**Small servo-driven humanoid robot for walking research**

**Who needs it and why**
- Our group studies balance and walking. We need a small two-legged robot that we can program, repair and change ourselves.
- It has legs, a trunk, upper arms and a camera for a head. Forearms will come from a later project; the left arm needs a powered elbow for its first trials.

**What it must do**
- Shift its weight, stand on one foot and step; squat to 75° of knee bend; turn each leg 40° either way; lean its trunk 20° to either side.
- Leg joints reach at least 150°/s without load.
- Carry 0.1 kg at each elbow.
- Report every joint angle, and how the load is shared over each foot.
- Run for 45 minutes on battery.

**Limits**
- Standing height up to 750 mm, mass up to 7 kg, so that one person can catch it.
- Indoors, dry, on level floors.
- One switch within reach cuts all drives.
- Students handle it daily: no sharp sheet edges.

**What it must work with**
- Our 7.2 V lithium-ion packs: 65 x 37 x 37 mm, 176 g, 4.8 Ah, 9.5 A sustained each.
- Our USB camera, about 97 g, with an M6 thread underneath.
- A desk computer over an RS-232 cable; CAN between controllers.

**Volume and cost**
- Two robots a year.
- Up to €3,000 each for bought parts and outside work, without packs and camera.

**Who makes it**
- A university workshop with lathes, mills, welding, sheet-metal tools, printers and an electronics bench. Local firms offer casting, moulding, laser cutting, bending, gear cutting, plating and circuit boards.

**Design reasoning**

### What one leg has to hold

Standing on one foot sets the loads. I take 6.2 kg for the whole robot, the sum of my link estimates; the nominal mass is 5.5 kg. Trunk and free leg are about 4.3 kg, centred some 57 mm inboard of the standing hip: 4.3 × 9.81 × 0.057 = 2.4 N m about the hip's roll axis. A fuller estimate gives 3.0 N m with the trunk upright, and 2.6 with it leaning 20° over the standing leg.

In a squat about 4 kg lies above the knees. With the thigh at 45° and one knee taking nearly everything, that is 4 × 9.81 × 0.064 = 2.5 N m.

### Twenty-one cheap drives

Each leg gets six axes: hip yaw, roll and pitch, knee, ankle pitch and ankle roll. The waist has roll and pitch, each shoulder two axes, the neck two, and the left arm its elbow.

Robot actuators with built-in controllers, at around €150 each, would cost €3,150 and break the budget. Hobby servos do the work: fourteen large ones of 152 g in legs and waist, seven of 20 g in arms and neck. Their own potentiometers, brought out on a fourth wire, report the joint angles.

A large servo works at 1.47 N m and stalls at 2.42. Directly on the hip it fails. Two on one joint give 2.94 N m, still short of 3.0, and doubling all twelve leg servos adds 1.8 kg, which breaks the 7 kg limit. So every leg joint gets a reduction.

### Ratios between torque, travel and speed

The servo turns 430°/s without load. A ratio of 3 leaves 143°/s, below the target; 2.5 leaves 172. But a servo with 180° of travel moves a joint only 72° at 2.5, too little for the squat or for turning a leg. Each joint therefore gets a ratio to suit it, from a 16-tooth pinion. Torque includes 5% belt loss.

| Joint | Wheel teeth | Working torque, N m | Range |
|---|---|---|---|
| Hip roll | 40 | 3.49 | 21° out, 70° in |
| Hip yaw | 32 | 2.79 | ±45° |
| Hip pitch | 24 | 2.09 | ±60° |
| Knee | 29 | 2.53 | −12° to 88° |
| Ankle pitch | 32 | 2.79 | −30° to 60° |
| Ankle roll | 40 | 3.49 | ±35° |

The hip roll needs 228° of servo travel, so those two servos are a 270° version. The ankle pitch holds the robot on one foot with its weight up to 45 mm from the axis: 6.2 × 9.81 × 0.045 = 2.7 N m. By estimate a step asks up to 2.4 N m of the ankle roll, and a deep bow 2.06 of the hip pitch.

Waist, arms and neck are driven directly. The upper body, about 1.1 kg at 111 mm, asks 0.5 N m of the waist at 25° of lean. A level arm with 0.1 kg at the elbow asks about 0.17 N m of the shoulder roll; its servo works at 0.2.

### Belts instead of gears

The hip pitch servo sits 35.5 mm from its joint. A spur pair at 1.5 to 1 would need a 43 mm wheel there; the belt wheel's pitch diameter is 23 mm. Belts also forgive small errors of position.

They have 3 mm round teeth and are 9 mm wide, good for about 180 N. The hip roll pulls 3.0 / 0.0191 = 157 N. The knee pulls 2.5 / 0.01385 = 181 N, right at the limit. A servo at working torque pulls 192 N, which is too much: these belts and their pulleys must grow to 192 / 20 = 9.6 mm or wider. Hip yaw carries no weight and has a 6 mm belt.

Rollers on slotted mounts tension the hip pitch, knee and both ankle belts. At the hip roll, a set screw pushes the pinion's outer bearing strap, and servo and strap are then clamped. The yaw servos slide in slots.

### A shank just long enough for two servos

Knee and ankle servos could stand end to end, but their ears make each 83 mm long. A 166 mm shank with a thigh to match would make the robot about 789 mm tall. Instead they stand side by side, one upside down, 2 mm apart. Their 66 mm cases leave over 11 mm to each axis in a 90 mm shank. The thigh is also 90 mm. At 110 mm the knee would need about 3.1 N m, which it hasn't got.

Two plates on each side carry the leg, with 2 mm between thigh and shank. Printed nylon plates would need nearly 8 mm for the stiffness of 2.28 mm aluminium. Two such plates on each inner side would use up the 18 mm between the legs' screw heads.

### Hip and ankle axes

Hip yaw and roll cross at one point. The upright 10 mm yaw axle runs in two ball bearings 15 mm apart; 3.0 N m across them makes 200 N each. With the belt's pull I estimate 370 N on the lower one, against 830 N static.

At the ankle, roll lies 26.5 mm under pitch in a 13 mm aluminium cross. Stall torque there is up to 5.75 N m, so both axles are 8 mm with 3 mm spring pins where they carry it. The knee axle is also 8 mm at its driven end. Hip pitch and roll run on 6 mm stainless steel in phosphor-bronze bushes.

### Feet that weigh

Four bought load cells under each foot would cost more than four laser-cut acrylic beams with strain gauges. Each beam spans 30 mm and is 10 x 4 mm. The whole robot on one beam gives 61 × 30 / 4 = 458 N mm, or 17 MPa; acrylic breaks at about 70. The sole is 79 x 195 mm and reaches further outboard than inboard, which leaves 27 mm between the soles and 13 mm between the hoods of the heel drives.

### Making two a year

Nothing can repay a mould or die. Flat plates are laser-cut from 6061-T6. Bent brackets are 5052-H32, which takes an inside radius of one thickness. Bushes in sheet need reamed seats, made in drill jigs after cutting or bending. Ankle brackets, cross, yaw bearers and hip straps are milled; pulleys, axles and bushes are turned, and the pulleys toothed on the mill. Acetal and aluminium rods, faced and tapped, space the plates. Sheet pieces are tumbled last to break their edges.

### Power, boards and cables

One-leg stance takes an estimated 9 A. One pack would last 4.8 / 9 h, or 32 minutes; two last 64. They lie left and right behind the pelvis's front plate, on ledges of the yaw bearers, held by hook-and-loop pads. A two-pole latching button in the chest cuts both. Two step-down modules make 6 V.

All servos at stall would draw 64 A, against 19 A from the packs. Moves therefore start on ramps, and the controllers ease off.

Eight controllers are spread over shanks, hips and chest on a CAN ribbon, which keeps most servo leads short. Cables that cross joints have slack for the whole range.

### Assembly and service

Bushes and bearings go in first, then the feet are built, and shanks and thighs on their inner plates, which the outer ones close. Each finished leg is pushed up into the pelvis and held by one circlip. Trunk, arms, head and packs follow. The heel drive's screws are reached through holes in the sole.

### Check against the brief

- **Squat and lean:** met in range, with 88° and 25°. Knee and hip pitch have only 1% of their torque in hand; both must be worked out again from weighed links, then tested.
- **Turning a leg:** missed with the feet side by side, where they meet first. The joint gives 45°, usable once the leg is swung outward. The controllers must swing a lifted leg at least 15° out before they turn it, with the trunk leaning over the standing one. A heel turned 40° reaches 94 mm inboard, at its servo's rear corner. The swing moves a foot 240 mm below the hip out by 240 × sin 15° × cos 40° = 48 mm and back by 240 × sin 15° × sin 40° = 40. That corner then lies 46 mm inboard, beside the other heel's servo, which begins at 55: 9 mm clear, but only beside an upright standing leg. The weight then lies 2.6 / 61 = 43 mm inboard of that foot's axis, and its sole ends at 26. A level pelvis must shift at least 17 mm, and the heels meet. A wider swing, or a lifted foot further forward, has to be worked out before release. Clearance and the standing hip's load are to be tested.
- **One foot and stepping:** hip roll 3.0 of 3.49 N m and ankle pitch 2.7 of 2.79 by estimate; to be tested.
- **Speed:** met; the slowest leg joint makes 172°/s.
- **0.1 kg at each elbow:** met, with about 0.17 of 0.2 N m.
- **Joint angles and foot load:** provided; calibration, and drift as the acrylic creeps, to be tested.
- **45 minutes:** 64 by estimate on one leg. The limit allows 9.6 / 0.75 = 12.8 A on average; what walking draws is to be tested.
- **Height:** met, about 637 mm.
- **Mass:** 5.5 kg nominal, 6.2 by links; to be weighed.
- **Switch, packs, camera, RS-232, CAN:** met as drawn. Each pack has a 15 A fuse and a 20 A pole of the button, and room for its full size; the M6 screw enters the camera by 7 mm; serial card and ribbon are in place.
- **Edges:** left to tumbling; to be checked by hand on the first set.
- **Level, dry floors:** suits the open, unsealed frame.
- **Cost:** not costed. Hobby servos, belts and processes without moulds or dies serve it, but quotes must show that each robot stays within €3,000.

There are no brakes, so the robot sinks when switched off, and a belt that gives way can drop it too. So the chest's top sheet is bent up at the back into two tongues with 8 mm eyes, for a safety line from overhead. The whole robot on one eye, 11 mm from the side wall, bends the sheet there with 61 × 11 = 670 N mm; over 25 mm of its width that is 45 MPa, and it yields at about 190. That would allow a jolt of four times the weight, so the line must hang with little slack. But the slot for the arm's leads leaves only 8 mm of sheet behind it, so the stress there has to be worked out, and the slot moved if need be. The catch is to be tested.

Weak spots that stay open: the legs can meet, outward hip roll shrinks as the hip bends, and ankle roll shrinks when the ankle is bent past 55°; software, not in the model yet, must guard all three. Knee, hip pitch and ankle pitch belts work at or near their limit until they are widened.

design.py (build123d, millimetres) builds the pieces and their assembly, and ends with product, the parts list, where each made piece names the folder of its shop programs. Its other words: bodies: what moves as one, the first standing still; joins: how the copies of a body hold; joints: a tree, each at 0 in the pose drawn; couples: gears, screws, belts and cables; cables: drawn only; order: each copy with the way it comes from, and how far; show: about six seconds of the product at work; yearly: how many are made in a year; spec: the ratings, loads, sizes and flows of such a product; drives: what moves each axis; tools: tool points with their payload; balances: it walks, flies, swims or balances. Part 1 of 4:

FILE: design.py
"""Servo-driven research humanoid: open aluminium frame, belt-driven legs, upper arms without forearms, webcam head."""

import math
from bisect import bisect
from collections import defaultdict
from contextlib import contextmanager
from itertools import accumulate

from build123d import *


# ---------------------------------------------------------------- skeleton
HIP_X = 39.5  # yaw axis from the middle plane
YAW_DROP = 39  # underside of the pelvis to the hip roll axis
HIP_DROP = 47  # hip roll axis to hip pitch axis
THIGH = 90
SHANK = 90
ANKLE_DROP = 26.5  # ankle pitch axis to ankle roll axis
ANKLE_Z = 33  # ankle roll axis above the floor
WAIST_Z = 52  # waist roll axis above the underside of the pelvis
WAIST_RISE = 44.5  # waist roll axis to waist pitch axis
CHEST_RISE = 23.5  # waist pitch axis to the underside of the chest
CHEST_W, CHEST_D, CHEST_H = 186, 49, 97
SHOULDER_Z = 80.5  # shoulder pitch axis in the chest
ROLL_X, ROLL_Z = 110, 90  # shoulder roll axis in the chest
UPPER_ARM = 106
TILT_Y, TILT_Z = -6, 14.5  # neck tilt axis from the underside of the neck bracket

LEAN = 10  # both legs, toward the robot's left
HIP_BEND, ANKLE_BEND = 36, 49
KNEE_BEND = HIP_BEND + ANKLE_BEND
WAIST_ROLL, WAIST_PITCH = 23.5, 0
STEP_LEAN = 20  # of the trunk, over the standing leg in a step
ARM_SWING = {1: -2, -1: 12}  # left, right; forward is positive
ARM_LIFT = {1: 66, -1: 6}
NECK_PAN, NECK_TILT = 0, -9

# ---------------------------------------------------------------- stock, holes and fits
T, TL = 2.28, 1.9  # usual and light sheet; every inside bend radius is one thickness
GAP = 2  # between plates that swing past each other: room for a screw head
LEAD, AXLE_LEAD = 0.3, 0.5  # lead-in chamfers
SPLINE_PLAY, CHIP_ROOM = 0.03, 1.5  # of a broached socket
M2, M3, M4 = 2, 3, 4
M2_FREE, M3_FREE, M4_FREE, M6_FREE = 2.4, 3.4, 4.5, 6.6
PITCH = {2: 0.4, 3: 0.5, 4: 0.7, 6: 1}
PLAY, TIGHT = 0.06, 0.04  # off a running shaft, on a pressed bush; pressing closes a bush by up to 0.03
SNUG, PRESS = 0.02, 0.03  # off a ground seat that slides in, on one that is pressed in
AXLE, JOURNAL, PIN = 6, 4, 2
STOUT_AXLE, STOUT_PIN = 8, 3  # where torque passes: at stall a pin presses its hole with 180 MPa in the ankle and 130 in the knee
BUSH_SEAT, JOURNAL_SEAT, STOUT_SEAT = 8, 6, 10
BUSH_FLANGE = 1.8
SPACER = (3.2, 6)  # bore and outside of bought spacers
WASHER, WASHER_M4 = (3.2, 7, 0.5), (4.3, 9, 0.8)  # bore, across, high
NUT, NUT_M4, CAMERA_NUT, BUTTON_NUT = (3, 5.5, 2.4), (4, 7, 3.2), (6, 10, 3), (19, 22, 3)
CLINCH, CLINCH_BODY, CLINCH_SHANK = 4.2, (6.3, 1.5), 0.9  # hole for an M3 self-clinching nut; the sheet is too thin for a thread of its own
INSERT = (3, 4, 4)  # M3 heat-set insert

# ---------------------------------------------------------------- servos: ears' underside on z = 0, output on z, long end at -x
BIG_L, BIG_W, BIG_AXIS = 66, 30, 16.5
BIG_UP, BIG_DOWN, BIG_EAR, BIG_EARS = 15, 41, 4, 83
BIG_BOSS, BIG_SPLINE = (18, 2), (8, 7.2, 15, 6)  # collar: diameter, height; spline: tip, root, teeth, height
BIG_HOLES = [(x, y) for x in (21, -54) for y in (-8.9, 8.9)]  # 75 x 17.8 pattern of the quarter-scale servo
BIG_EAR_HOLE, BIG_RIB = 5.5, (5, 2)  # an ear hole without its eyelet; length and thickness of the rib on each ear
BIG_LEAD = (6, 3)  # notch in a window, for the lead
BIG_SEAT = BIG_UP + BIG_BOSS[1] + 0.5  # where a hub on the spline begins
BIG_SOCKET = BIG_SPLINE[3] - 0.5
SMALL_L, SMALL_W, SMALL_AXIS = 29, 13, 7
SMALL_UP, SMALL_DOWN, SMALL_EAR, SMALL_EARS = 8, 19, 2, 40
SMALL_BOSS, SMALL_SPLINE = (11, 3), (5.8, 5.3, 24, 3.5)
SMALL_HOLES = [(10, 0), (-25, 0)]
SMALL_SEAT = SMALL_UP + SMALL_BOSS[1] + 0.3
SMALL_SOCKET = SMALL_SPLINE[3] - 0.3
COLLAR = 2  # by which the shoulder under a spline is wider; the hub is drawn onto it
SMALL_BAY = 35.5  # inside a bracket that holds a small servo: room to slide its spline into the bore

# ---------------------------------------------------------------- belt drives: GT3 belts, good for 20 N a mm of width
BELT_PITCH, BELT_W = 3, 9  # for the joints that carry the robot's weight
YAW_BELT_W = 6
BELT_LAND, BELT_BACK, BELT_TOOTH = 0.38, 0.89, 1.52  # from the pitch line
GROOVE_R, GROOVE_DEPTH, GROOVE_FLARE = 0.9, 1.25, 15  # GT3 groove as a round bottom and straight flanks
FACE, YAW_FACE = BELT_W + 1, YAW_BELT_W + 1
RIM, WHEEL_HUB, PINION_HUB = 1, (15, 6), (17, 5)
PINION_FLANGE = (PINION_HUB[0], 2)  # between the leg plates a pinion has no hub: it lies on its spline between the servo and its bush
PINION_TEETH, PINION_JOURNAL = 16, 3.75
HIP_PITCH_TEETH, KNEE_TEETH, COMMON_TEETH, ROLL_TEETH = 24, 29, 32, 40  # each range takes about 180 degrees of its servo, the hip roll's 228 of 270
ROLL_PINS, PITCH_PINS, YAW_SCREWS = 9, 5.5, 10  # radii of the holes that fix a wheel to its bracket
ROLLER_D, ROLLER_BORE, ROLLER_FLOAT = 7, 5, 0.2  # the thigh's brass roller
IDLER_D = 16  # the rollers of knee and ankle bend their belts less than the pinion does
IDLER_SINK = (7.5, 1)  # takes the washer in the shank, where the screw ends short of the servo behind it
ROLLER_FOOT = (9, 1.5)  # of a roller's pin, across the plate's slot
PINION_PIN_HEAD = (6, 1)  # it lies in the chip room of the pinion's socket
TEETH_X, TEETH_Y = BIG_SEAT + PINION_FLANGE[1], BIG_SEAT + PINION_HUB[1]  # from the ears of a pitch servo, and of a roll servo, to its belt's pulley face

# ---------------------------------------------------------------- leg; x points outward, y backward
THIGH_IN, THIGH_ROD = -26.5, 81  # inner face of the inner plate, length of the rods
SHANK_IN, SHANK_ROD = -22.25, 72.5
THIGH_OUT, SHANK_OUT = THIGH_IN + THIGH_ROD, SHANK_IN + SHANK_ROD
ROD_D, POST_D, POST_L = 6, 6.35, 41.5
EAR_X = SHANK_IN + POST_L  # ears of all three leg servos
LONG_POST = EAR_X - THIGH_IN
BELT_X = EAR_X + TEETH_X + FACE / 2
WHEEL_X = BELT_X + FACE / 2 + RIM
WHEEL_PIN_X = BELT_X - FACE / 2 - WHEEL_HUB[1] / 2
THIGH_RODS = [(-31, 55), (-31, 26)]
SHANK_RODS = [(-36, 76), (-36, 38)]
THIGH_SHAPE = [(0, 2, 28), (14, 35, 25), (9, 72, 30), (-5.5, 72, 30), (-9.5, 22, 26)]  # arcs of the outline: y, z, radius
SHANK_SHAPE = [(0, 0, 12.5), (22, 12, 11), (3, SHANK, 30), (-8.5, 82, 32), (-28.5, 38, 12), (-22, 12, 11)]
HIP_SERVO, HIP_SERVO_WAY = (-1.5, 54.5), 171  # output, and the angle at which the short end points
KNEE_SERVO, ANKLE_SERVO = (-16, 61.2), (16, 29.2)
BAR_AT, BAR, BAR_THREAD = (23, SHANK + 15), 6.35, 6.5  # square bar that carries the shank's board
SHANK_BOARD_X = 8
CROSS = 13
HUB_D, HUB_L, HUB_PINS = 20, 8, 7

# ---------------------------------------------------------------- foot, from the ankle roll axis
FOOT_X, FOOT_Y, FOOT_CORNER = (-26, 53), (-100, 95), 2
FOOT_TOP, SOLE = -20, 8
BEAMS = [(x, y) for x in (-14, 41) for y in (-70, 61)]  # the first one's screw runs in the ankle bracket
BEAM_L, BEAM_W, BEAM_T, BEAM_SPAN = 40, 10, 4, 30
BEAM_SUNK = BEAM_T  # flush with the sole, 1 mm clear of the screw heads under the plate; the whole robot bends one beam by 0.2
BEAM_PLAY, BEAM_ROOM = 0.2, 1.5
GUIDE_L, GUIDE_HOLE, GUIDE_SINK, KEY_HOLE = 8, 6.2, (7.5, 3), 6.5
FOOT_MIDDLE = sum(FOOT_X) / 2
GUIDES = [(FOOT_MIDDLE, y) for y in (-90, -22, 62)]  # spacers on which the sole floats by 0.3 under the plate
BRACKET_W, BRACKET_T, BRACKET_L, BRACKET_BASE, BRACKET_TOP = 39, 5, 31, 6, 8
BRACKET_Y = (-47, 41)  # rear faces of the two gabled brackets; the heel drive rolls clear of a shank that leans back
BRACKET_HOLES = [(x, y) for x in (-14, 14) for y in (-12, -23)]
FOOT_FLANGE, HEEL_FLANGE = (10, 2.2), (12, 2.2)  # of the two bushes; the rear one carries the heel strut
HEEL_WHEEL_Y = BRACKET_Y[1] + HEEL_FLANGE[1] + 0.2
HEEL_Y = HEEL_WHEEL_Y + RIM + FACE + TEETH_Y  # ears of the heel servo
HEEL_SERVO, BELT_WINDOW = (26, 16), 14  # the window in the foot plate lies under the wheel
HOOD_X, HOOD_TOP, HOOD_FRONT, HOOD_REAR = (-33, 51), 40.5, 58, 91
HOOD_HOLES = [(FOOT_MIDDLE + x, 86) for x in (-15.5, 15.5)]

# ---------------------------------------------------------------- hip, from the roll axis
CHEEK_Y, CHEEK_X, CHEEK_TOP = -35, (-17, 18), 12
CHEEK_TOE = (37, -22)
YOKE_FLOOR = -33
RAMP_Y, RAMP, RAMP_INNER = 13, 22, -13  # the floor rises toward the rear cheek, which lets a key pass to the servo's screws
EAR_W = 22
LEAD_CLIPS, LEAD_CLIP_D = [(-2, -4), (-2, 11)], 5.5  # two screws in the yoke's floor; the P-clips under them guide the shank's supply
HIP_PINION_Z, HIP_BELT_TEETH = 4.5, 54
HIP_TEETH_Y = CHEEK_Y + T + RIM + FACE
HIP_EAR_Y = HIP_TEETH_Y + TEETH_Y
HIP_FRONT = HIP_TEETH_Y + BUSH_FLANGE + 0.1
HIP_REAR = HIP_EAR_Y + BIG_DOWN + 2.7
CHEEK_REAR = HIP_REAR + T + 0.1 + BUSH_FLANGE
HIP_TOP, HIP_BOTTOM, HIP_INNER = 22.5, -8.5, -21
WING_X, WING_LOW = 40, 14  # the carrier's front wall runs on under the strap and takes the belt's pull in its own plane
STRAP_T, STRAP_LEG, STRAP_ROUND = 5, 3, 4  # so thick that its screws end above the servo
STRAP_X, STRAP_Y = (20, 45), CHEEK_Y + T - 0.5 - STRAP_LEG
STRAP_STEP, STRAP_LOW, STRAP_TAIL = (28, 12), -4, (30, 5.5)
GUSSET_T, GUSSET_LOW, GUSSET_END, GUSSET_R = 3, 18, -21, 4.8  # under the strap's inner edge
STRAP_HOLES, TAKE_UP = [(25, -11), (35, -11), (35, 1)], 1  # strap and servo slide so far either way, which is 2 mm of belt
JACK, LUG_W = (HIP_FRONT + T / 2, 18.5), 6  # a set screw in the strap's lug bears on the wall's end and tensions the belt
EAR_CLAMP = ((-4, 3.5), 27)  # a strip under both screws grips the servo's far ear wherever it has slid to: its edges from the holes, its length
YAW_WHEEL_Z = HIP_TOP + T

# ---------------------------------------------------------------- pelvis, from the middle of its underside
PELVIS_W, PELVIS_END, PELVIS_PEAK, PELVIS_Y = 194, 30.5, 66, -18
BACK_Y, FLOOR_REAR, TONGUE = 30, 73, 19
FLANGE_X, FLANGE_END, FLANGE_TOP = (16, 100), 25, 37  # the floor is bent up behind each yaw servo
BEARER_W, BEARER_TOP, BEARER_Z, BEARER_PAIR = 26, 18, 9, 4.5
BEARER_FLOOR, BEARER_THREAD, BEARER_MOUTH = [(-8, 17), (8, 17)], 6.5, 15
BOSS_D, BOSS_PLAY = 24, 0.4  # under each bearer, through the floor
LEDGE_W, LEDGE_T = 44, 3  # a bearer's top reaches under both rows of cells and past the pack's middle
BEARING, BEARING_RINGS = (10, 19, 5), (12.9, 13.3)  # 6800, 830 N static; a step and the belt load the lower one with 370 N
BEARING_Z = (-5, 10)  # undersides of a yaw axle's two bearings
RING_SHOULDER = 12.6  # of what bears on an inner ring
GROOVE, GROOVE_EDGE, CIRCLIP_FLOAT = (9.6, 1.1), 1.5, 0.1  # for a DIN 471 circlip, 10 x 1
YAW_SERVO_X, YAW_BELT_TEETH = 2, 59
YAW_SPACER = 6
PACK, PACK_X, PAD, PAD_AT = (65, 37, 37), 22, (40, 15, 1.5), (43, 35)
PACK_WINDOW, PATCH = (56, 24), (26, 22, 1.5)  # opening in the top of the sleeve; hook-and-loop patch on the outer end
PACK_Y = PELVIS_Y + T + PAD[2] + PACK[1] / 2
FUSE, FUSE_Z = (9, 26, 14), 32  # in-line holder; one sits on each pack's inner end
LEG_FUSES, CHEST_FUSE, LOGIC_FUSE = {"leg": 67, "hip": 84}, (75, 21), (79, 18)  # under and before each yaw servo, and behind the left flange
XT60, XT60_X, XT60_HALVES, XT60_PITCH = (8.1, 15.8), 74, (8, 16), 7.2  # keyed XT60 pair behind each pack: section, parting face, length of socket and plug
XT60_AT = (XT60_X, PACK_Y + PACK[1] / 2 + XT60[0] / 2, BEARER_TOP + PACK[2] / 2)
REGULATOR, REGULATOR_AT = (43, 32), (80, 7)  # step-down module under each pack's outer end
POLE, POLE_PITCH, POLE_WIRE = (7.6, 10), 5.08, 3.5  # its screw terminals: deep and high, pitch, height of the wire
LEG_PADS, CHEST_PADS = {"leg": (70, 74.5), "hip": (79, 83.5)}, [(89, 26), (93.5, 26)]  # where its 6 V leads are soldered, plus and ground
PAD_Y, LEAD_WINDOW = 12, ((66, 87.5), (8.5, 20))  # the legs' leads drop through the floor
WIRE_CLIP, WIRE_CLIP_Y = (12, 10, 4.4), 26  # holds the three wires that join the regulators off each yaw belt
HIP_BOARD = (44, 32)  # behind the floor's flange

# ---------------------------------------------------------------- waist, from the roll axis
SADDLE_W, SADDLE_Z, SADDLE_LOW = 51, 18.5, -15
SADDLE_Y = PELVIS_Y - BUSH_FLANGE - 0.1
ROLL_EAR_Y = BACK_Y + T + BIG_EAR
SOCKET_D, SOCKET_L = 14, 10
SADDLE_REAR = ROLL_EAR_Y - BIG_SEAT - SOCKET_L
SADDLE_HOLES = [(x, y) for x in (-20, 20) for y in (-11, -1)]
CRADLE_W, CRADLE_Y, CRADLE_Z = 78, (-25, 19), SADDLE_Z + T
PITCH_EAR_X = -CRADLE_W / 2 + T + LONG_POST
WAIST_YOKE_X, WAIST_YOKE_D = CRADLE_W / 2 + BUSH_FLANGE + 0.1, 30
WAIST_JOURNAL, WAIST_SEAT, WAIST_HUB_D, WAIST_HUB_PINS = 11, 13, 22, 8
YOKE_HOLES = [(-4, y) for y in (-6, 6)]

# ---------------------------------------------------------------- chest, from the middle of its underside
TRAY_H, LAP_Z = 43, 5
WALL_X = CHEST_W / 2 - 2 * TL  # inner face of the side walls
LAP_HOLES = [(12.5, 36), (19.5, 36)]
LINE_EYE_X, LINE_EYE_Z, LINE_EYE, LINE_NECK = (67, 85), 108, (8, 9), 1.5  # eyes for the safety line, behind the head's sweep: edges, height, hole and distance to the top, flat before the bend
SHOULDER_POST = 21
SMALL_POST = SMALL_SEAT - SMALL_EAR
DRIVE_JOURNAL, DRIVE_HEAD, DRIVE_SCREWS = 8, (16, 3), 5.8
BOARD_L, BOARD_W, BOARD_T, BOARD_HOLES = 48, 35, 1.6, [(-18, 0), (18, 0)]
TERMINAL, SERVO_PLUGS, BUS_PLUG, CARD_PLUG = (-19.2, -12.2), [(x, -13.2) for x in (-9, 2.4, 13.8)], (-3, 12.2), (-19, 10.7)  # on a controller
LOGIC_PLUG = (-19.9, 12.3)  # under a controller, its mouth at the edge
SHANK_TERMINAL = (TERMINAL[0], -9.5)  # on a shank's board, where a driver passes over the knee axle
PLUG_PITCH, TERMINAL_PITCH = 2.54, 3.5
KK_W, KK_Y, KK_WAFER, KK_PINS, KK_MATED = 10.4, (-3, -2.1, 2.8), 3.2, 10.7, 16  # KK 254 pair: back, inside of the locking wall and front from the pins; heights
KK_TAIL = 1.1  # from a right-angle header's holes to its wafer
IDC_HEADER, IDC_SOCKET, IDC_RIBBON = (20.3, 8.9, 9.1), (17.3, 6, 14.5), 12.4  # ten-way box header, its socket and the ribbon, over the board
CARD_IN, CARD_OUT = (-11, 0), (11, 0)  # plugs of a card
BOARD_SPACER, CARD_SPACER = 3, 10
CARD_L, CARD_W = 44, 18  # add-on cards, on the same two holes
GAUGE_CARD = (36, -34)
BOARD_Y, SIDE_BOARD_Z, MASTER_X, UNDER_BOARD_X = -5.5, 29, 40, -68
BUTTON_X, BUTTON_Z, BUTTON_Y, BUTTON_PLATE, TABS = -55, 19, -23, 32, 7
BUTTON_HOLES = [(-33, -8), (-25, -8)]
TETHER_D, CLIP_AT, CLIP_W, CLIP_T, CLIP_SCREW, CLIP_END = 6, (68, 19), 10, 1.2, 11, 16  # P-clip that holds the tether
CLIP_LEGS = 2 * CLIP_T + 0.2

# ---------------------------------------------------------------- arm, from the shoulder roll axis; neck and head
SHOULDER_WEB = CHEST_W / 2 - TL + GAP - ROLL_X
SHOULDER_TOP, SHOULDER_LOW, SHOULDER_REACH = 13, -29, 11
BAY = SMALL_BAY / 2 + TL  # outer faces of the shoulder and neck brackets
ARM_HALF, ARM_W, ARM_TOP, ARM_INNER_TOP = 18, 38, 18, -31
ARM_RODS = [(y, z) for y in (-14, 14) for z in (-35, -75)]
ARM_SCREWS = [(y, z) for y in (-9, 9) for z in (-10, 10)]
NECK_Y = (-19.5, 22.5)
HEAD_Z, HEAD_Y, CAMERA_Y = 14.5, (-40, 20), -24
EGG, EGG_END, EGG_AT, EGG_LEAN = (47, 60), 21, (-8, 30), 38  # across and long; radius of the ends; centre from the stem's foot; forward lean
LENS_D, LENS_L, LENS_Y, LENS_Z = 24, 15, -41, 28
STEM, CHIN, CHIN_Y = (9, 4), (24, 2), -2.5  # diameter and height of the camera's stem, and of the rim round its flat underside
SLIT, SLIT_AT, SLIT_BEAD = (1.5, 22), (-28, 58), (1.5, 0.5)  # in its crown: width and reach, middle, width and height of the bead round it
LAMP, LAMP_AT = (4.5, 2.5), (-18, 10)  # its pilot lamp's window, under the lens

X, Y, Z = Vector(1, 0, 0), Vector(0, 1, 0), Vector(0, 0, 1)
FAR = 300


# ================================================================ sketches and features
def polar(r, angle, centre=(0, 0)):
    return centre[0] + r * math.cos(math.radians(angle)), centre[1] + r * math.sin(math.radians(angle))


def ear_holes(output, way, holes=BIG_HOLES):
    """A servo's ear holes, for an output at that point and the short end pointing that way."""
    return [polar(across, way + 90, polar(along, way, output)) for along, across in holes]


def outline(*corners):
    """A closed outline through corners (u, v) or (u, v, radius)."""
    points, runs = [Vector(c[0], c[1]) for c in corners], []
    for k, corner in enumerate(corners):
        p, r = points[k], corner[2] if len(corner) > 2 else 0
        back, on = (points[k - 1] - p).normalized(), (points[(k + 1) % len(points)] - p).normalized()
        half = math.radians(back.get_angle(on)) / 2
        runs.append((p + back * (r / math.tan(half)), p + (back + on).normalized() * (r / math.sin(half) - r), p + on * (r / math.tan(half))) if r else (p, p, p))
    with BuildSketch(mode=Mode.PRIVATE) as sketch:
        with BuildLine():
            for last, (start, middle, end) in zip(runs[-1:] + runs, runs):
                if (start - last[2]).length > 1e-6:
                    Line(last[2], start)
                if start != end:
                    ThreePointArc(start, middle, end)
        make_face()
    return sketch.face()


def rectangle(us, vs, r=0):
    return outline((us[0], vs[0], r), (us[1], vs[0], r), (us[1], vs[1], r), (us[0], vs[1], r))


def slot(centre, length, width, angle=0):
    with BuildSketch(mode=Mode.PRIVATE) as sketch:
        with Locations(centre):
            SlotOverall(length, width, rotation=angle)
    return sketch.face()


def wrap(circles):
    """A taut band round circles (u, v, radius), anticlockwise; a negative radius lies outside it. For each: the angle at which the band meets it, its wrap, and the straight run after it."""
    ways, runs = [], []
    for (u, v, r), (u2, v2, r2) in zip(circles, circles[1:] + circles[:1]):
        far = math.hypot(u2 - u, v2 - v)
        ways.append(math.degrees(math.atan2(v2 - v, u2 - u) + math.asin((r - r2) / far)) - 90)
        runs.append(math.sqrt(far**2 - (r - r2) ** 2))
    return [(ways[k - 1], (ways[k] - ways[k - 1]) % 360 - 360 * (c[2] < 0), runs[k]) for k, c in enumerate(circles)]


def hull(circles):
    """An outline of arcs and their common tangents."""
    arcs = [[polar(r, start + turn * f, (u, v)) for f in (0, 0.5, 1)] for (u, v, r), (start, turn, _) in zip(circles, wrap(circles))]
    with BuildSketch(mode=Mode.PRIVATE) as sketch:
        with BuildLine():
            for last, arc in zip(arcs[-1:] + arcs, arcs):
                Line(last[2], arc[0])
                ThreePointArc(*arc)
        make_face()
    return sketch.face()


def spline_section(spline, play=0.0):
    tip, root, teeth, _ = spline
    return [polar(r / 2 + play, (k + f) * 360 / teeth) for k in range(teeth) for r, f in ((tip, -0.15), (tip, 0.15), (root, 0.5))]


def across(axis, at):
    """The sketch plane across an axis: u, v are y, z across X; x, z across Y; x, y across Z."""
    return Plane.YZ.offset(at) if axis == X else Plane.XZ.offset(-at) if axis == Y else Plane.XY.offset(at)


def pad(axis, start, thick, face, mode=Mode.ADD):
    extrude(across(axis, start).location * face, amount=abs(thick), dir=axis * math.copysign(1, thick), mode=mode)


def cut(axis, start, thick, face):
    pad(axis, start, thick, face, Mode.SUBTRACT)


def bend(axis, span, centre, start, t, angle=90):
    """A bend in sheet of thickness t about a line along the axis."""
    with BuildSketch(mode=Mode.PRIVATE) as section:
        with BuildLine():
            inside, outside = CenterArc(centre, t, start, angle), CenterArc(centre, 2 * t, start, angle)
            Line(inside @ 0, outside @ 0)
            Line(inside @ 1, outside @ 1)
        make_face()
    pad(axis, span[0], span[1] - span[0], section.face())


def sink(axis, start, way, profile, points):
    """Holes of a profile (diameter, depth), from a face at start along the axis or against it."""
    section = outline(*dict.fromkeys([(0, 0), *[(d / 2, z) for d, z in profile], (0, profile[-1][1])]))
    tool = Solid.revolve(Plane.XZ.location * section, 360, Axis.Z)
    add([Plane(across(axis, start).from_local_coords(p), z_dir=axis * way).location * tool for p in points], mode=Mode.SUBTRACT)


def holes(axis, d, points, span=(-FAR, FAR)):
    """Clearance holes, pin holes and tapped holes that go through."""
    sink(axis, span[0], 1, [(d, 0), (d, span[1] - span[0])], points)


def bores(axis, d, points, start, thick):
    """Reamed holes with a lead-in at each end."""
    sink(axis, start, 1, [(d + 2 * LEAD, 0), (d, LEAD), (d, thick - LEAD), (d + 2 * LEAD, thick)], points)


def counterbore(head, d, thick):
    """The profile of a hole d under a recess (diameter, depth)."""
    return [(head[0], 0), head, (d, head[1]), (d, thick)]


def tap_drill(d, depth):
    """Core diameter and its depth under a blind thread."""
    return d - PITCH[d], depth + 3 * PITCH[d]


def blind_taps(axis, d, points, start, way, depth):
    core, drilled = tap_drill(d, depth)
    sink(axis, start, way, [(d, 0), (d, depth), (core, depth), (core, drilled), (0, drilled + 0.3 * core)], points)


def turned_profile(steps, edge=LEAD):
    """Radius and z of the corners of steps (diameter, length), from z = 0 up, with every outer edge broken."""
    points, z = [], 0
    for k, (d, length, *sharp) in enumerate(steps):
        low = edge * (not sharp and (k == 0 or steps[k - 1][0] < d - 4 * edge))
        high = edge * (not sharp and (k == len(steps) - 1 or steps[k + 1][0] < d - 4 * edge))
        points += [(d / 2 - low, z), (d / 2, z + low), (d / 2, z + length - high), (d / 2 - high, z + length)]
        z += length
    return list(dict.fromkeys((round(r, 4), round(z, 4)) for r, z in points))


def length_of(steps):
    return sum(step[1] for step in steps)


def turn(steps, edge=LEAD):
    revolve(Plane.XZ.location * outline((0, 0), *turned_profile(steps, edge), (0, round(length_of(steps), 4))), Axis.Z)


def socket(spline, depth, room=CHIP_ROOM):
    """A hub's socket for a servo's spline, with chip room below it."""
    sink(Z, 0, 1, [(spline[1], 0), (spline[1], depth + room)], [(0, 0)])
    cut(Z, 0, depth, outline(*spline_section(spline, SPLINE_PLAY)))


# ================================================================ belt layouts
def pitch_radius(teeth):
    return teeth * BELT_PITCH / (2 * math.pi)


def band_length(circles):
    return sum(c[2] * math.radians(turn) + run for c, (_, turn, run) in zip(circles, wrap(circles)))


def solved(excess, low, high):
    for _ in range(50):
        low, high = (low, (low + high) / 2) if excess((low + high) / 2) > 0 else ((low + high) / 2, high)
    return low


class Belt:
    """A belt from a wheel to a pinion; a roller on one run (side 1 or -1) is pressed in until the belt is taut."""

    def __init__(self, wheel, teeth, pinion, wheel_angle, belt_teeth, side=0, along=0.5, roller=IDLER_D, width=BELT_W, face=FACE):
        self.wheel, self.pinion, self.teeth, self.wheel_angle = wheel, pinion, belt_teeth, wheel_angle
        self.ratio = teeth / PINION_TEETH
        self.width, self.face = width, face
        self.circles = pulleys = [(*wheel, pitch_radius(teeth)), (*pinion, pitch_radius(PINION_TEETH))]
        if side:
            self.slot_angle = wrap(pulleys)[side > 0][0]
            a, b = (polar(r, self.slot_angle, (u, v)) for u, v, r in pulleys)
            touch, r = (a[0] + along * (b[0] - a[0]), a[1] + along * (b[1] - a[1])), roller / 2 + BELT_BACK
            pressed = lambda depth: [pulleys[0], *[(*polar(r - depth, self.slot_angle, touch), -r), pulleys[1]][::side]]
            self.circles = pressed(solved(lambda depth: band_length(pressed(depth)) - belt_teeth * BELT_PITCH, 0.01, 4.5))
            self.roller = self.circles[1 if side > 0 else 2][:2]
        self.arcs, self.step = wrap(self.circles), band_length(self.circles) / belt_teeth
        self.first = math.radians(wheel_angle - self.arcs[0][0]) * self.circles[0][2] % BELT_PITCH
        k = self.circles.index(pulleys[1])
        before = sum(c[2] * math.radians(turn) + run for c, (_, turn, run) in zip(self.circles[:k], self.arcs))
        self.pinion_angle = self.arcs[k][0] + math.degrees((self.first - before) % self.step / pulleys[1][2])

    def point(self, s, out):
        """The point s along the belt and so far outside its pitch line."""
        s %= self.step * self.teeth
        for (u, v, r), (start, turn, run) in zip(self.circles, self.arcs):
            arc = r * math.radians(turn)
            if s <= arc + run + 1e-9:
                angle = start + math.degrees(min(s, arc) / r)
                return polar(max(s - arc, 0), angle + 90, polar(r + out, angle, (u, v)))
            s -= arc + run


def reach(teeth, belt_teeth, offset):
    """How far from a wheel a belt without a roller holds its pinion, if that lies offset to one side."""
    return solved(lambda c: band_length([(0, 0, pitch_radius(teeth)), (c, offset, pitch_radius(PINION_TEETH))]) - belt_teeth * BELT_PITCH, 30, 60)


YAW_SERVO, HIP_PINION = (YAW_SERVO_X, reach(COMMON_TEETH, YAW_BELT_TEETH, YAW_SERVO_X)), (reach(ROLL_TEETH, HIP_BELT_TEETH, HIP_PINION_Z), HIP_PINION_Z)
ROLL_PIN_ANGLE = 150
BELTS = {
    "hip yaw": Belt((0, 0), COMMON_TEETH, YAW_SERVO, 0, YAW_BELT_TEETH, width=YAW_BELT_W, face=YAW_FACE),
    "hip roll": Belt((0, 0), ROLL_TEETH, HIP_PINION, ROLL_PIN_ANGLE - 90, HIP_BELT_TEETH),
    "hip pitch": Belt((0, THIGH), HIP_PITCH_TEETH, HIP_SERVO, HIP_BEND, 44, 1, 0.5, ROLLER_D),
    "knee": Belt((0, SHANK), KNEE_TEETH, KNEE_SERVO, -KNEE_BEND, 45, -1, 0.66),  # with the knee straight, its idler's screw lies clear below the thigh plate
    "ankle pitch": Belt((0, 0), COMMON_TEETH, ANKLE_SERVO, -ANKLE_BEND, 47, -1, 0.6),
    "ankle roll": Belt((0, 0), ROLL_TEETH, HEEL_SERVO, 0, 50, 1, 0.6),
}
HIP_EARS, KNEE_EARS, ANKLE_EARS = ear_holes(HIP_SERVO, HIP_SERVO_WAY), ear_holes(KNEE_SERVO, 90), ear_holes(ANKLE_SERVO, -90)
HEEL_EARS, ROLL_EARS = ear_holes(HEEL_SERVO, 0), ear_holes(HIP_PINION, 0)[2:]  # the strap carries the hip servo's other end
YAW_EARS = ear_holes((HIP_X + YAW_SERVO[0], YAW_SERVO[1]), 180)
WAIST_ROLL_EARS, WAIST_PITCH_EARS = ear_holes((0, WAIST_Z), 90), ear_holes((0, WAIST_RISE), 180)
BLOCK_EAR = min(WAIST_PITCH_EARS[:2], key=lambda p: p[1])


def case_window(output, way, play=0.25, shift=0.0):
    """The window for a large servo's case; shift is the room to slide it sideways."""
    ends, half = (BIG_AXIS + play, BIG_AXIS - BIG_L - play), BIG_W / 2 + play + shift
    side = [(ends[1], half), (ends[0], half), (ends[0], BIG_LEAD[0] / 2), (ends[0] + BIG_LEAD[1], BIG_LEAD[0] / 2)]
    return outline(*[(*p, 1) for p in ear_holes(output, way, [(u, -v) for u, v in side] + side[::-1])])


def roller_slot(belt):
    return slot(belt.roller, M3_FREE + 3, M3_FREE, belt.slot_angle)


# ================================================================ turned pieces: steps (diameter, length) from z = 0
def wheel_steps(teeth, rim=RIM, hub=True, face=FACE):
    tips = round(2 * (pitch_radius(teeth) - BELT_LAND), 2)
    return [(round(tips + 2.2, 1), rim), (tips, face, "sharp")] + [WHEEL_HUB] * hub


SHAFT = AXLE - PLAY
PINION_TIPS = round(2 * (pitch_radius(PINION_TEETH) - BELT_LAND), 2)
PINION, ROLL_PINION = ([hub, (PINION_TIPS, FACE, "sharp")] for hub in (PINION_FLANGE, PINION_HUB))
PINION_PIN = [PINION_PIN_HEAD, (JOURNAL + SNUG, length_of(PINION) - BIG_SOCKET - CHIP_ROOM), (JOURNAL - PLAY, PINION_JOURNAL)]
YAW_PINION = [(PINION_HUB[0], RIM), (PINION_TIPS, YAW_FACE, "sharp"), (8.2, 2)]
HIP_PITCH_RIM = SHANK_OUT - WHEEL_X + RIM
HIP_PITCH_WHEEL, KNEE_WHEEL = wheel_steps(HIP_PITCH_TEETH, HIP_PITCH_RIM), wheel_steps(KNEE_TEETH)
COMMON_WHEEL, ANKLE_ROLL_WHEEL, HIP_ROLL_WHEEL = wheel_steps(COMMON_TEETH), wheel_steps(ROLL_TEETH), wheel_steps(ROLL_TEETH, hub=False)
YAW_WHEEL = [*wheel_steps(COMMON_TEETH, hub=False, face=YAW_FACE), (RING_SHOULDER, YAW_DROP + BEARING_Z[0] - YAW_WHEEL_Z - RIM - YAW_FACE)]  # its shoulder bears on the lower inner ring
AXLE_BUSH = [(10, BUSH_FLANGE), (BUSH_SEAT + TIGHT, 2.6)]
FOOT_BUSH = [(FOOT_FLANGE[0] + TIGHT, FOOT_FLANGE[1]), (BUSH_SEAT + TIGHT, BRACKET_T)]
HEEL_BUSH = [(HEEL_FLANGE[0] + TIGHT, HEEL_FLANGE[1]), (STOUT_SEAT + TIGHT, BRACKET_T)]
KNEE_BUSH = [(12, BUSH_FLANGE), (STOUT_SEAT + TIGHT, 2.6)]
HIP_BUSH = [(BUSH_SEAT + TIGHT, T + RIM + FACE)]
WAIST_BUSH = [(15, BUSH_FLANGE), (WAIST_SEAT + TIGHT, 2.6)]
PINION_BUSH = [(8, 1.3), (JOURNAL_SEAT + TIGHT, T)]
THIGH_BUSH = [(8, 1.3 + THIGH_OUT - SHANK_OUT), (JOURNAL_SEAT + TIGHT, T)]
HUB = [(HUB_D, HUB_L)]
THIGH_AXLE_X, SHANK_AXLE_X = THIGH_IN - T, SHANK_IN - T - BUSH_FLANGE  # where the axles begin
HIP_AXLE = [(SHAFT, THIGH_ROD + 2 * T)]
KNEE_SEAT = (STOUT_AXLE - SNUG, length_of(KNEE_WHEEL))  # the axle is stout from its wheel to its hub, and slim between the servos' ears
KNEE_AXLE = [(SHAFT, WHEEL_X - KNEE_SEAT[1] - THIGH_AXLE_X), KNEE_SEAT, (STOUT_AXLE - PLAY, THIGH_OUT + T + HUB_L - WHEEL_X)]
ANKLE_JOURNAL = (SHAFT, length_of(AXLE_BUSH) + 0.1)
ANKLE_AXLE = [ANKLE_JOURNAL, (STOUT_AXLE - SNUG, SHANK_ROD + 2 * (T + BUSH_FLANGE - ANKLE_JOURNAL[1])), ANKLE_JOURNAL]  # its shoulders run between the shank's bushes
FOOT_AXLE_Y = BRACKET_Y[0] - BRACKET_T
FOOT_JOURNAL = (SHAFT, length_of(FOOT_BUSH) + 1)
FOOT_AXLE = [FOOT_JOURNAL, (STOUT_AXLE - SNUG, CROSS / 2 - FOOT_AXLE_Y - FOOT_JOURNAL[1]), (STOUT_AXLE - PLAY, HEEL_WHEEL_Y + length_of(ANKLE_ROLL_WHEEL) - CROSS / 2)]
HIP_PINS, KNEE_PINS = [WHEEL_PIN_X - THIGH_AXLE_X], [WHEEL_PIN_X - THIGH_AXLE_X, length_of(KNEE_AXLE) - HUB_L / 2]  # cross holes of the axles
ANKLE_PINS, FOOT_PINS = [-SHANK_AXLE_X, WHEEL_PIN_X - SHANK_AXLE_X], [-FOOT_AXLE_Y, length_of(FOOT_AXLE) - WHEEL_HUB[1] / 2]
YAW_HEAD, YAW_SEAT = (13, 1.5), BEARING_Z[1] - BEARING_Z[0] + BEARING[2]  # the head lies under the carrier; the seat spans both bearings
YAW_AXLE = [YAW_HEAD, (BEARING[0] + PRESS, T + length_of(YAW_WHEEL)), (BEARING[0], YAW_SEAT), GROOVE, (BEARING[0], GROOVE_EDGE)]
WAIST_SHAFT = [(SOCKET_D, SOCKET_L), (SHAFT, SADDLE_REAR - SADDLE_Y + T + HUB_L)]
WAIST_HUB = [(WAIST_JOURNAL - PLAY, WAIST_YOKE_X + T - PITCH_EAR_X - BIG_SEAT), (WAIST_HUB_D, HUB_L)]
DRIVE_HUB = [(DRIVE_JOURNAL - PLAY, 2 * TL + GAP), DRIVE_HEAD]
SHOULDER_HUB = [(DRIVE_JOURNAL - PLAY, 2 * TL + GAP + SHOULDER_POST - SMALL_POST), DRIVE_HEAD]
PIVOT = [(11, 4), (SHAFT, 4.6)]
HIP_PIVOT = [(SHAFT, HIP_FRONT - BUSH_FLANGE + length_of(AXLE_BUSH) - CHEEK_Y)]
ROLLER_JOURNAL = (ROLLER_BORE - PLAY, FACE + ROLLER_FLOAT)
HEEL_ROLLER_PIN, THIGH_ROLLER_PIN = [ROLLER_FOOT, ROLLER_JOURNAL], [(ROLLER_FOOT[0], ROLLER_FOOT[1] + THIGH_OUT - SHANK_OUT), ROLLER_JOURNAL]
ROLLER_PIN = [ROLLER_FOOT, (ROLLER_JOURNAL[0], ROLLER_JOURNAL[1] - IDLER_SINK[1])]
ROLLER, IDLER, HEEL_IDLER = [(ROLLER_D, FACE)], [(IDLER_D, FACE)], [(IDLER_D, FACE)]
ROLL_SLEEVE = [(11, BRACKET_Y[1] - BRACKET_T - CROSS / 2 - 0.1)]
YAW_SLEEVE = [(RING_SHOULDER, 1), (BEARER_MOUTH - 0.4, YAW_SEAT - 2 * BEARING[2] - 2), (RING_SHOULDER, 1)]  # between the inner rings; its belly centres it for the axle
SLEEVE_PLAY, M3_CLOSE = 0.2, 3.2
PIVOT_SINK, WAIST_SINK, PULLER_THREAD = (6, 3), (7.5, 6), 4  # counterbores; depth of the thread that draws a hip pivot out
RODS = {  # diameter, length, thread, thread depth (0: tapped through)
    "thigh rod": (ROD_D, THIGH_ROD, M3, 9), "shank rod": (ROD_D, SHANK_ROD, M3, 9), "arm rod": (ROD_D, 2 * (ARM_HALF - TL), M3, 9),
    "thigh stay": (ROD_D, THIGH_OUT - EAR_X - BIG_EAR, M3, 9), "servo post": (POST_D, POST_L, M3, 9), "thigh post": (POST_D, LONG_POST, M3, 9),
    "hip post": (POST_D, HIP_EAR_Y - BIG_EAR - HIP_FRONT - T, M3, 0), "shoulder post": (4, SHOULDER_POST, M2, 5.5), "small post": (4, SMALL_POST, M2, 0),
}
CENTRE = [(0, 0)]


def pair(r, angle=90, centre=(0, 0)):
    return [polar(r, angle, centre), polar(r, angle + 180, centre)]


def cross_holes(*heights, d=PIN):
    holes(X, d, [(0, z) for z in heights])


def grooves(teeth, steps):
    """In a pulley's second step."""
    (_, start), (tips, face, _) = steps[:2]
    bottom = tips / 2 - GROOVE_DEPTH + GROOVE_R
    groove = hull([(bottom, 0, GROOVE_R), (bottom + 1, 0, GROOVE_R + polar(1, GROOVE_FLARE)[1])])
    add([Rot(0, 0, k * 360 / teeth) * Solid.extrude(Pos(0, 0, start) * groove, Z * face) for k in range(teeth)], mode=Mode.SUBTRACT)


def wheel(steps, teeth, bore=AXLE, pin=PIN):
    turn(steps)
    bores(Z, bore, CENTRE, 0, length_of(steps))
    grooves(teeth, steps)
    if steps[-1] == WHEEL_HUB:
        cross_holes(length_of(steps) - WHEEL_HUB[1] / 2, d=pin)


def make_hip_pitch_wheel():
    with BuildPart() as part:
        wheel(HIP_PITCH_WHEEL, HIP_PITCH_TEETH)
        holes(Z, PIN, pair(PITCH_PINS))
    return part.part


def make_knee_wheel():
    with BuildPart() as part:
        wheel(KNEE_WHEEL, KNEE_TEETH, STOUT_AXLE, STOUT_PIN)
    return part.part


def make_common_wheel():
    """For ankle pitch; the yaw wheel has the same teeth."""
    with BuildPart() as part:
        wheel(COMMON_WHEEL, COMMON_TEETH, STOUT_AXLE, STOUT_PIN)
    return part.part


def make_yaw_wheel():
    with BuildPart() as part:
        wheel(YAW_WHEEL, COMMON_TEETH, BEARING[0])
        holes(Z, M3, pair(YAW_SCREWS))
    return part.part


def make_ankle_roll_wheel():
    with BuildPart() as part:
        wheel(ANKLE_ROLL_WHEEL, ROLL_TEETH, STOUT_AXLE, STOUT_PIN)
    return part.part


def make_hip_roll_wheel():
    with BuildPart() as part:
        wheel(HIP_ROLL_WHEEL, ROLL_TEETH, BUSH_SEAT)
        holes(Z, PIN, pair(ROLL_PINS))
    return part.part


def pinion(steps):
    floor = length_of(steps) - PINION_PIN[1][1]  # under the head of its pin
    with BuildPart() as part:
        turn(steps)
        socket(BIG_SPLINE, BIG_SOCKET, floor - BIG_SOCKET)  # 15-tooth spline of the large servo
        grooves(PINION_TEETH, steps)
        if steps[0] == PINION_HUB:
            holes(X, M3, [(0, PINION_HUB[1] / 2)], (0, FAR))
        bores(Z, JOURNAL, CENTRE, floor, PINION_PIN[1][1])
    return part.part


def make_pinion():
    return pinion(PINION)


def make_roll_pinion():
    return pinion(ROLL_PINION)


def make_pinion_pin():
    """The pinion's steel journal, pressed in from the socket."""
    with BuildPart() as part:
        turn(PINION_PIN)
    return part.part


def make_yaw_pinion():
    with BuildPart() as part:
        turn(YAW_PINION)
        socket(BIG_SPLINE, BIG_SOCKET)
        grooves(PINION_TEETH, YAW_PINION)
        holes(Z, M4_FREE, CENTRE)
    return part.part


def sleeve(steps, bore, edge=LEAD):
    with BuildPart() as part:
        turn(steps, edge)
        sink(Z, 0, 1, [(bore + 2 * edge, 0), (bore, edge), (bore, length_of(steps) - edge), (bore + 2 * edge, length_of(steps))], CENTRE)
    return part.part


def make_axle_bush():
    return sleeve(AXLE_BUSH, AXLE)


def make_foot_bush():
    return sleeve(FOOT_BUSH, AXLE)


def make_heel_bush():
    return sleeve(HEEL_BUSH, STOUT_AXLE)


def make_knee_bush():
    return sleeve(KNEE_BUSH, STOUT_AXLE)


def make_hip_bush():
    return sleeve(HIP_BUSH, AXLE)


def make_waist_bush():
    return sleeve(WAIST_BUSH, WAIST_JOURNAL)


def make_pinion_bush():
    return sleeve(PINION_BUSH, JOURNAL)


def make_thigh_bush():
    return sleeve(THIGH_BUSH, JOURNAL)


def make_roll_sleeve():
    return sleeve(ROLL_SLEEVE, STOUT_AXLE + SLEEVE_PLAY)


def make_yaw_sleeve():
    return sleeve(YAW_SLEEVE, BEARING[0] + SLEEVE_PLAY)


def make_hip_pivot():
    """Fast in the yoke's cheek and wheel; its tip runs in the carrier's bush."""
    with BuildPart() as part:
        turn(HIP_PIVOT)
        blind_taps(Z, M3, CENTRE, 0, 1, PULLER_THREAD)
    return part.part


def make_roller():
    return sleeve(ROLLER, ROLLER_BORE)


def make_idler():
    with BuildPart() as part:
        turn(IDLER)
        bores(Z, ROLLER_BORE, CENTRE, 0, FACE)
        holes(Z, IDLER_SINK[0], CENTRE, (FACE - IDLER_SINK[1], FACE))
    return part.part


def make_heel_idler():
    return sleeve(HEEL_IDLER, ROLLER_BORE)


def roller_pin(steps):
    with BuildPart() as part:
        turn(steps)
        holes(Z, M3_CLOSE, CENTRE)
    return part.part


def make_roller_pin():
    return roller_pin(ROLLER_PIN)


def make_thigh_roller_pin():
    return roller_pin(THIGH_ROLLER_PIN)


def make_heel_roller_pin():
    return roller_pin(HEEL_ROLLER_PIN)


def make_pivot():
    """Idle pivot of shoulders, neck, waist and the rear of the hips."""
    with BuildPart() as part:
        turn(PIVOT)
        sink(Z, 0, 1, counterbore(PIVOT_SINK, M3_CLOSE, length_of(PIVOT)), CENTRE)
    return part.part


def hub(bore, pin):
    with BuildPart() as part:
        turn(HUB)
        bores(Z, bore, CENTRE, 0, HUB_L)
        cross_holes(HUB_L / 2, d=pin)
        holes(Z, PIN, pair(HUB_PINS))
    return part.part


def make_hub():
    return hub(AXLE, PIN)


def make_knee_hub():
    return hub(STOUT_AXLE, STOUT_PIN)


def axle(steps, pins, pin=PIN, edge=AXLE_LEAD):
    """Of cold-drawn bar, 415 MPa yield."""
    with BuildPart() as part:
        turn(steps, edge)
        cross_holes(*pins, d=pin)
    return part.part


def make_hip_axle():
    return axle(HIP_AXLE, HIP_PINS)


def make_knee_axle():
    return axle(KNEE_AXLE, KNEE_PINS, STOUT_PIN, LEAD)


def make_ankle_axle():
    return axle(ANKLE_AXLE, ANKLE_PINS, STOUT_PIN, LEAD)


def make_foot_axle():
    return axle(FOOT_AXLE, FOOT_PINS, STOUT_PIN, LEAD)


def make_yaw_axle():
    with BuildPart() as part:
        turn(YAW_AXLE)
    return part.part


def make_waist_shaft():
    with BuildPart() as part:
        turn(WAIST_SHAFT)
        socket(BIG_SPLINE, BIG_SOCKET)
        holes(X, M3, [(0, BIG_SOCKET / 2)], (0, FAR))
        cross_holes(length_of(WAIST_SHAFT) - HUB_L / 2)
    return part.part


def make_waist_hub():
    with BuildPart() as part:
        turn(WAIST_HUB)
        socket(BIG_SPLINE, BIG_SOCKET)
        sink(Z, length_of(WAIST_HUB), -1, counterbore(WAIST_SINK, M4_FREE, length_of(WAIST_HUB)), CENTRE)
        holes(Z, PIN, pair(WAIST_HUB_PINS))
    return part.part


def small_hub(steps):
    with BuildPart() as part:
        turn(steps)
        socket(SMALL_SPLINE, SMALL_SOCKET)  # 24-tooth spline of the small servo
        holes(Z, M2_FREE, CENTRE + pair(DRIVE_SCREWS))
    return part.part


def make_drive_hub():
    return small_hub(DRIVE_HUB)


def make_shoulder_hub():
    return small_hub(SHOULDER_HUB)


def rod(d, length, thread, depth):
    with BuildPart() as part:
        turn([(d, length)])
        if depth:
            blind_taps(Z, thread, CENTRE, 0, 1, depth)
            blind_taps(Z, thread, CENTRE, length, -1, depth)
        else:
            holes(Z, thread, CENTRE)
    return part.part


def make_thigh_rod():
    return rod(*RODS["thigh rod"])


def make_shank_rod():
    return rod(*RODS["shank rod"])


def make_arm_rod():
    return rod(*RODS["arm rod"])


def make_thigh_stay():
    return rod(*RODS["thigh stay"])


def make_servo_post():
    return rod(*RODS["servo post"])


def make_thigh_post():
    return rod(*RODS["thigh post"])


def make_hip_post():
    return rod(*RODS["hip post"])


def make_shoulder_post():
    return rod(*RODS["shoulder post"])


def make_small_post():
    return rod(*RODS["small post"])


# ================================================================ foot and ankle
def shifted(points, by):
    return [(u + by[0], v + by[1]) for u, v in points]

def make_sole():
    with BuildPart() as part:
        pad(Z, 0, SOLE, rectangle([x - FOOT_MIDDLE for x in FOOT_X], FOOT_Y, FOOT_CORNER))
        for at in shifted(BEAMS, (-FOOT_MIDDLE, 0)):
            cut(Z, SOLE, -BEAM_SUNK, slot(at, BEAM_L + BEAM_PLAY, BEAM_W + BEAM_PLAY, 90))
            cut(Z, SOLE, -BEAM_SUNK - BEAM_ROOM, slot(at, BEAM_SPAN, BEAM_W + BEAM_PLAY, 90))  # room for the beam to bend
        sink(Z, 0, 1, counterbore(GUIDE_SINK, GUIDE_HOLE, SOLE), shifted(GUIDES, (-FOOT_MIDDLE, 0)))
        holes(Z, KEY_HOLE, shifted(HOOD_HOLES, (-FOOT_MIDDLE, 0)))  # the heel comes off without the sole
    return part.part


def make_sensor_beam():
    with BuildPart() as part:
        pad(Z, 0, BEAM_T, slot((0, 0), BEAM_L, BEAM_W, 90))
    return part.part


def make_foot_plate():
    with BuildPart() as part:
        pad(Z, -T / 2, T, rectangle(FOOT_X, FOOT_Y, FOOT_CORNER))
        holes(Z, M3_FREE, [p for y in BRACKET_Y for p in shifted(BRACKET_HOLES, (0, y))] + HOOD_HOLES + GUIDES)
        cut(Z, -T / 2, T, rectangle((-BELT_WINDOW / 2, BELT_WINDOW / 2), (HEEL_WHEEL_Y - 1, HEEL_WHEEL_Y + RIM + FACE + 1), 2))
        holes(Z, M3, BEAMS[1:] + pair(BOARD_HOLES[1][0], 90, GAUGE_CARD))
    return part.part


def gable():
    half = BRACKET_W / 2
    return outline((-half, FOOT_TOP), (half, FOOT_TOP), (half, -9, 2), (5, BRACKET_TOP, 5), (-5, BRACKET_TOP, 5), (-half, -9, 2))


def foot_bracket(seat):
    with BuildPart() as part:
        pad(Y, 0, -BRACKET_T, gable())
        pad(Y, 0, -BRACKET_L, rectangle((-BRACKET_W / 2, BRACKET_W / 2), (FOOT_TOP, FOOT_TOP + BRACKET_BASE)))
        bores(Y, seat, CENTRE, -BRACKET_T, BRACKET_T)
        holes(Z, M3, BRACKET_HOLES)
    return part.part


def make_ankle_bracket():
    return foot_bracket(BUSH_SEAT)


def make_heel_bracket():
    return foot_bracket(STOUT_SEAT)


def heel_hood():
    """Wall for the ankle roll servo, with a foot, a roof and an outer side."""
    (inner, outer), rear, low, high = HOOD_X, HEEL_Y + T, FOOT_TOP + 2 * T, HOOD_TOP - 2 * T
    foot, roof, side = (-10, 34), (inner, outer - 3), (low + 3, high - 3)
    with BuildPart() as part:
        pad(Y, HEEL_Y, T, outline((foot[0], low), (foot[1], low), (outer, side[0]), (outer, side[1]), (roof[1], high), (inner, high), (inner, 0, 4)))
        bend(X, foot, (rear + T, low), 180, T)
        pad(Z, FOOT_TOP, T, outline((foot[0], rear + T), (foot[1], rear + T), (foot[1], HOOD_REAR, 2), (foot[0], HOOD_REAR, 2)))
        bend(X, roof, (HEEL_Y - T, high), 0, T)
        pad(Z, HOOD_TOP - T, T, outline((inner, HOOD_FRONT, 2), (roof[1], HOOD_FRONT, 2), (roof[1], HEEL_Y - T), (inner, HEEL_Y - T)))
        bend(Z, side, (outer, HEEL_Y - T), 0, T)
        pad(X, outer + T, T, outline((HOOD_FRONT, side[0], 2), (HEEL_Y - T, side[0]), (HEEL_Y - T, side[1]), (HOOD_FRONT, side[1], 2)))
        cut(Y, HEEL_Y, T, case_window(HEEL_SERVO, 0))
        holes(Y, M3_FREE, HEEL_EARS)
        holes(Z, CLINCH, HOOD_HOLES)
    return part.part


def mirrored(left):
    with BuildPart() as part:
        add(left)
        mirror(about=Plane.YZ, mode=Mode.REPLACE)
    return part.part


def make_left_heel_hood():
    return heel_hood()


def make_right_heel_hood():
    return mirrored(heel_hood())


def make_heel_strut():
    """Takes the belt's pull between wheel and pinion, and carries the roller; it serves both feet."""
    belt = BELTS["ankle roll"]
    with BuildPart() as part:
        pad(Y, -TL / 2, TL, hull([(*belt.wheel, 10), (*belt.roller, 7), (*belt.pinion, 5.5)]))
        bores(Y, HEEL_FLANGE[0], [belt.wheel], -TL / 2, TL)
        bores(Y, JOURNAL_SEAT, [belt.pinion], -TL / 2, TL)
        cut(Y, -TL / 2, TL, roller_slot(belt))
    return part.part


def cross_outline():
    half = CROSS / 2
    return outline((-half, -half, 1), (half, -half, 1), (half, ANKLE_DROP + half, half), (-half, ANKLE_DROP + half, half))


def make_ankle_cross():
    with BuildPart() as part:
        pad(X, -CROSS / 2, CROSS, cross_outline())
        bores(X, STOUT_AXLE, [(0, ANKLE_DROP)], -CROSS / 2, CROSS)
        bores(Y, STOUT_AXLE, CENTRE, -CROSS / 2, CROSS)
        holes(Y, STOUT_PIN, [(0, ANKLE_DROP)])
        holes(X, STOUT_PIN, CENTRE)
    return part.part


# ================================================================ shank and thigh: each plate serves both legs
def make_inner_shank_plate():
    with BuildPart() as part:
        pad(X, -T / 2, T, hull(SHANK_SHAPE))
        bores(X, BUSH_SEAT, [(0, 0), (0, SHANK)], -T / 2, T)
        holes(X, M3_FREE, SHANK_RODS + [BAR_AT] + KNEE_EARS + ANKLE_EARS)
    return part.part


def make_outer_shank_plate():
    with BuildPart() as part:
        pad(X, -T / 2, T, hull(SHANK_SHAPE[:-1]))  # no lobe for the servo's posts: it clears the rolling foot
        bores(X, BUSH_SEAT, CENTRE, -T / 2, T)
        bores(X, STOUT_SEAT, [(0, SHANK)], -T / 2, T)
        bores(X, JOURNAL_SEAT, [KNEE_SERVO, ANKLE_SERVO], -T / 2, T)
        holes(X, M3_FREE, SHANK_RODS + [BAR_AT])
        for belt in ("knee", "ankle pitch"):
            cut(X, -T / 2, T, roller_slot(BELTS[belt]))
    return part.part


def make_inner_thigh_plate():
    lobe = [(*p, 6) for p in sorted(HIP_EARS[2:], key=lambda p: p[1])]  # for the servo's rear posts
    with BuildPart() as part:
        pad(X, -T / 2, T, hull(THIGH_SHAPE[:1] + lobe + THIGH_SHAPE[2:]))
        bores(X, AXLE, CENTRE, -T / 2, T)
        bores(X, BUSH_SEAT, [(0, THIGH)], -T / 2, T)
        holes(X, M3_FREE, THIGH_RODS + HIP_EARS[2:])
    return part.part


def make_outer_thigh_plate():
    with BuildPart() as part:
        pad(X, -T / 2, T, hull(THIGH_SHAPE))
        bores(X, STOUT_AXLE, CENTRE, -T / 2, T)
        bores(X, BUSH_SEAT, [(0, THIGH)], -T / 2, T)
        bores(X, JOURNAL_SEAT, [HIP_SERVO], -T / 2, T)
        holes(X, M3_FREE, THIGH_RODS + HIP_EARS[:2])
        holes(X, PIN, pair(HUB_PINS))
        cut(X, -T / 2, T, roller_slot(BELTS["hip pitch"]))
    return part.part


BAR_BOARD = SHANK_BOARD_X - SHANK_IN - SHANK_ROD / 2


def make_board_bar():
    with BuildPart() as part:
        Box(SHANK_ROD, BAR, BAR)
        for way in (1, -1):
            blind_taps(X, M3, CENTRE, -way * SHANK_ROD / 2, way, BAR_THREAD)
        holes(Y, M3, shifted(BOARD_HOLES, (BAR_BOARD, 0)))
    return part.part


# ================================================================ hip
RAMP_BEND = (RAMP_Y, YOKE_FLOOR + 2 * T)  # centres of the two bends at the ends of the ramp
CHEEK_BEND = (CHEEK_REAR - T, RAMP_BEND[1] + (CHEEK_REAR - T - RAMP_Y) * math.tan(math.radians(RAMP)))
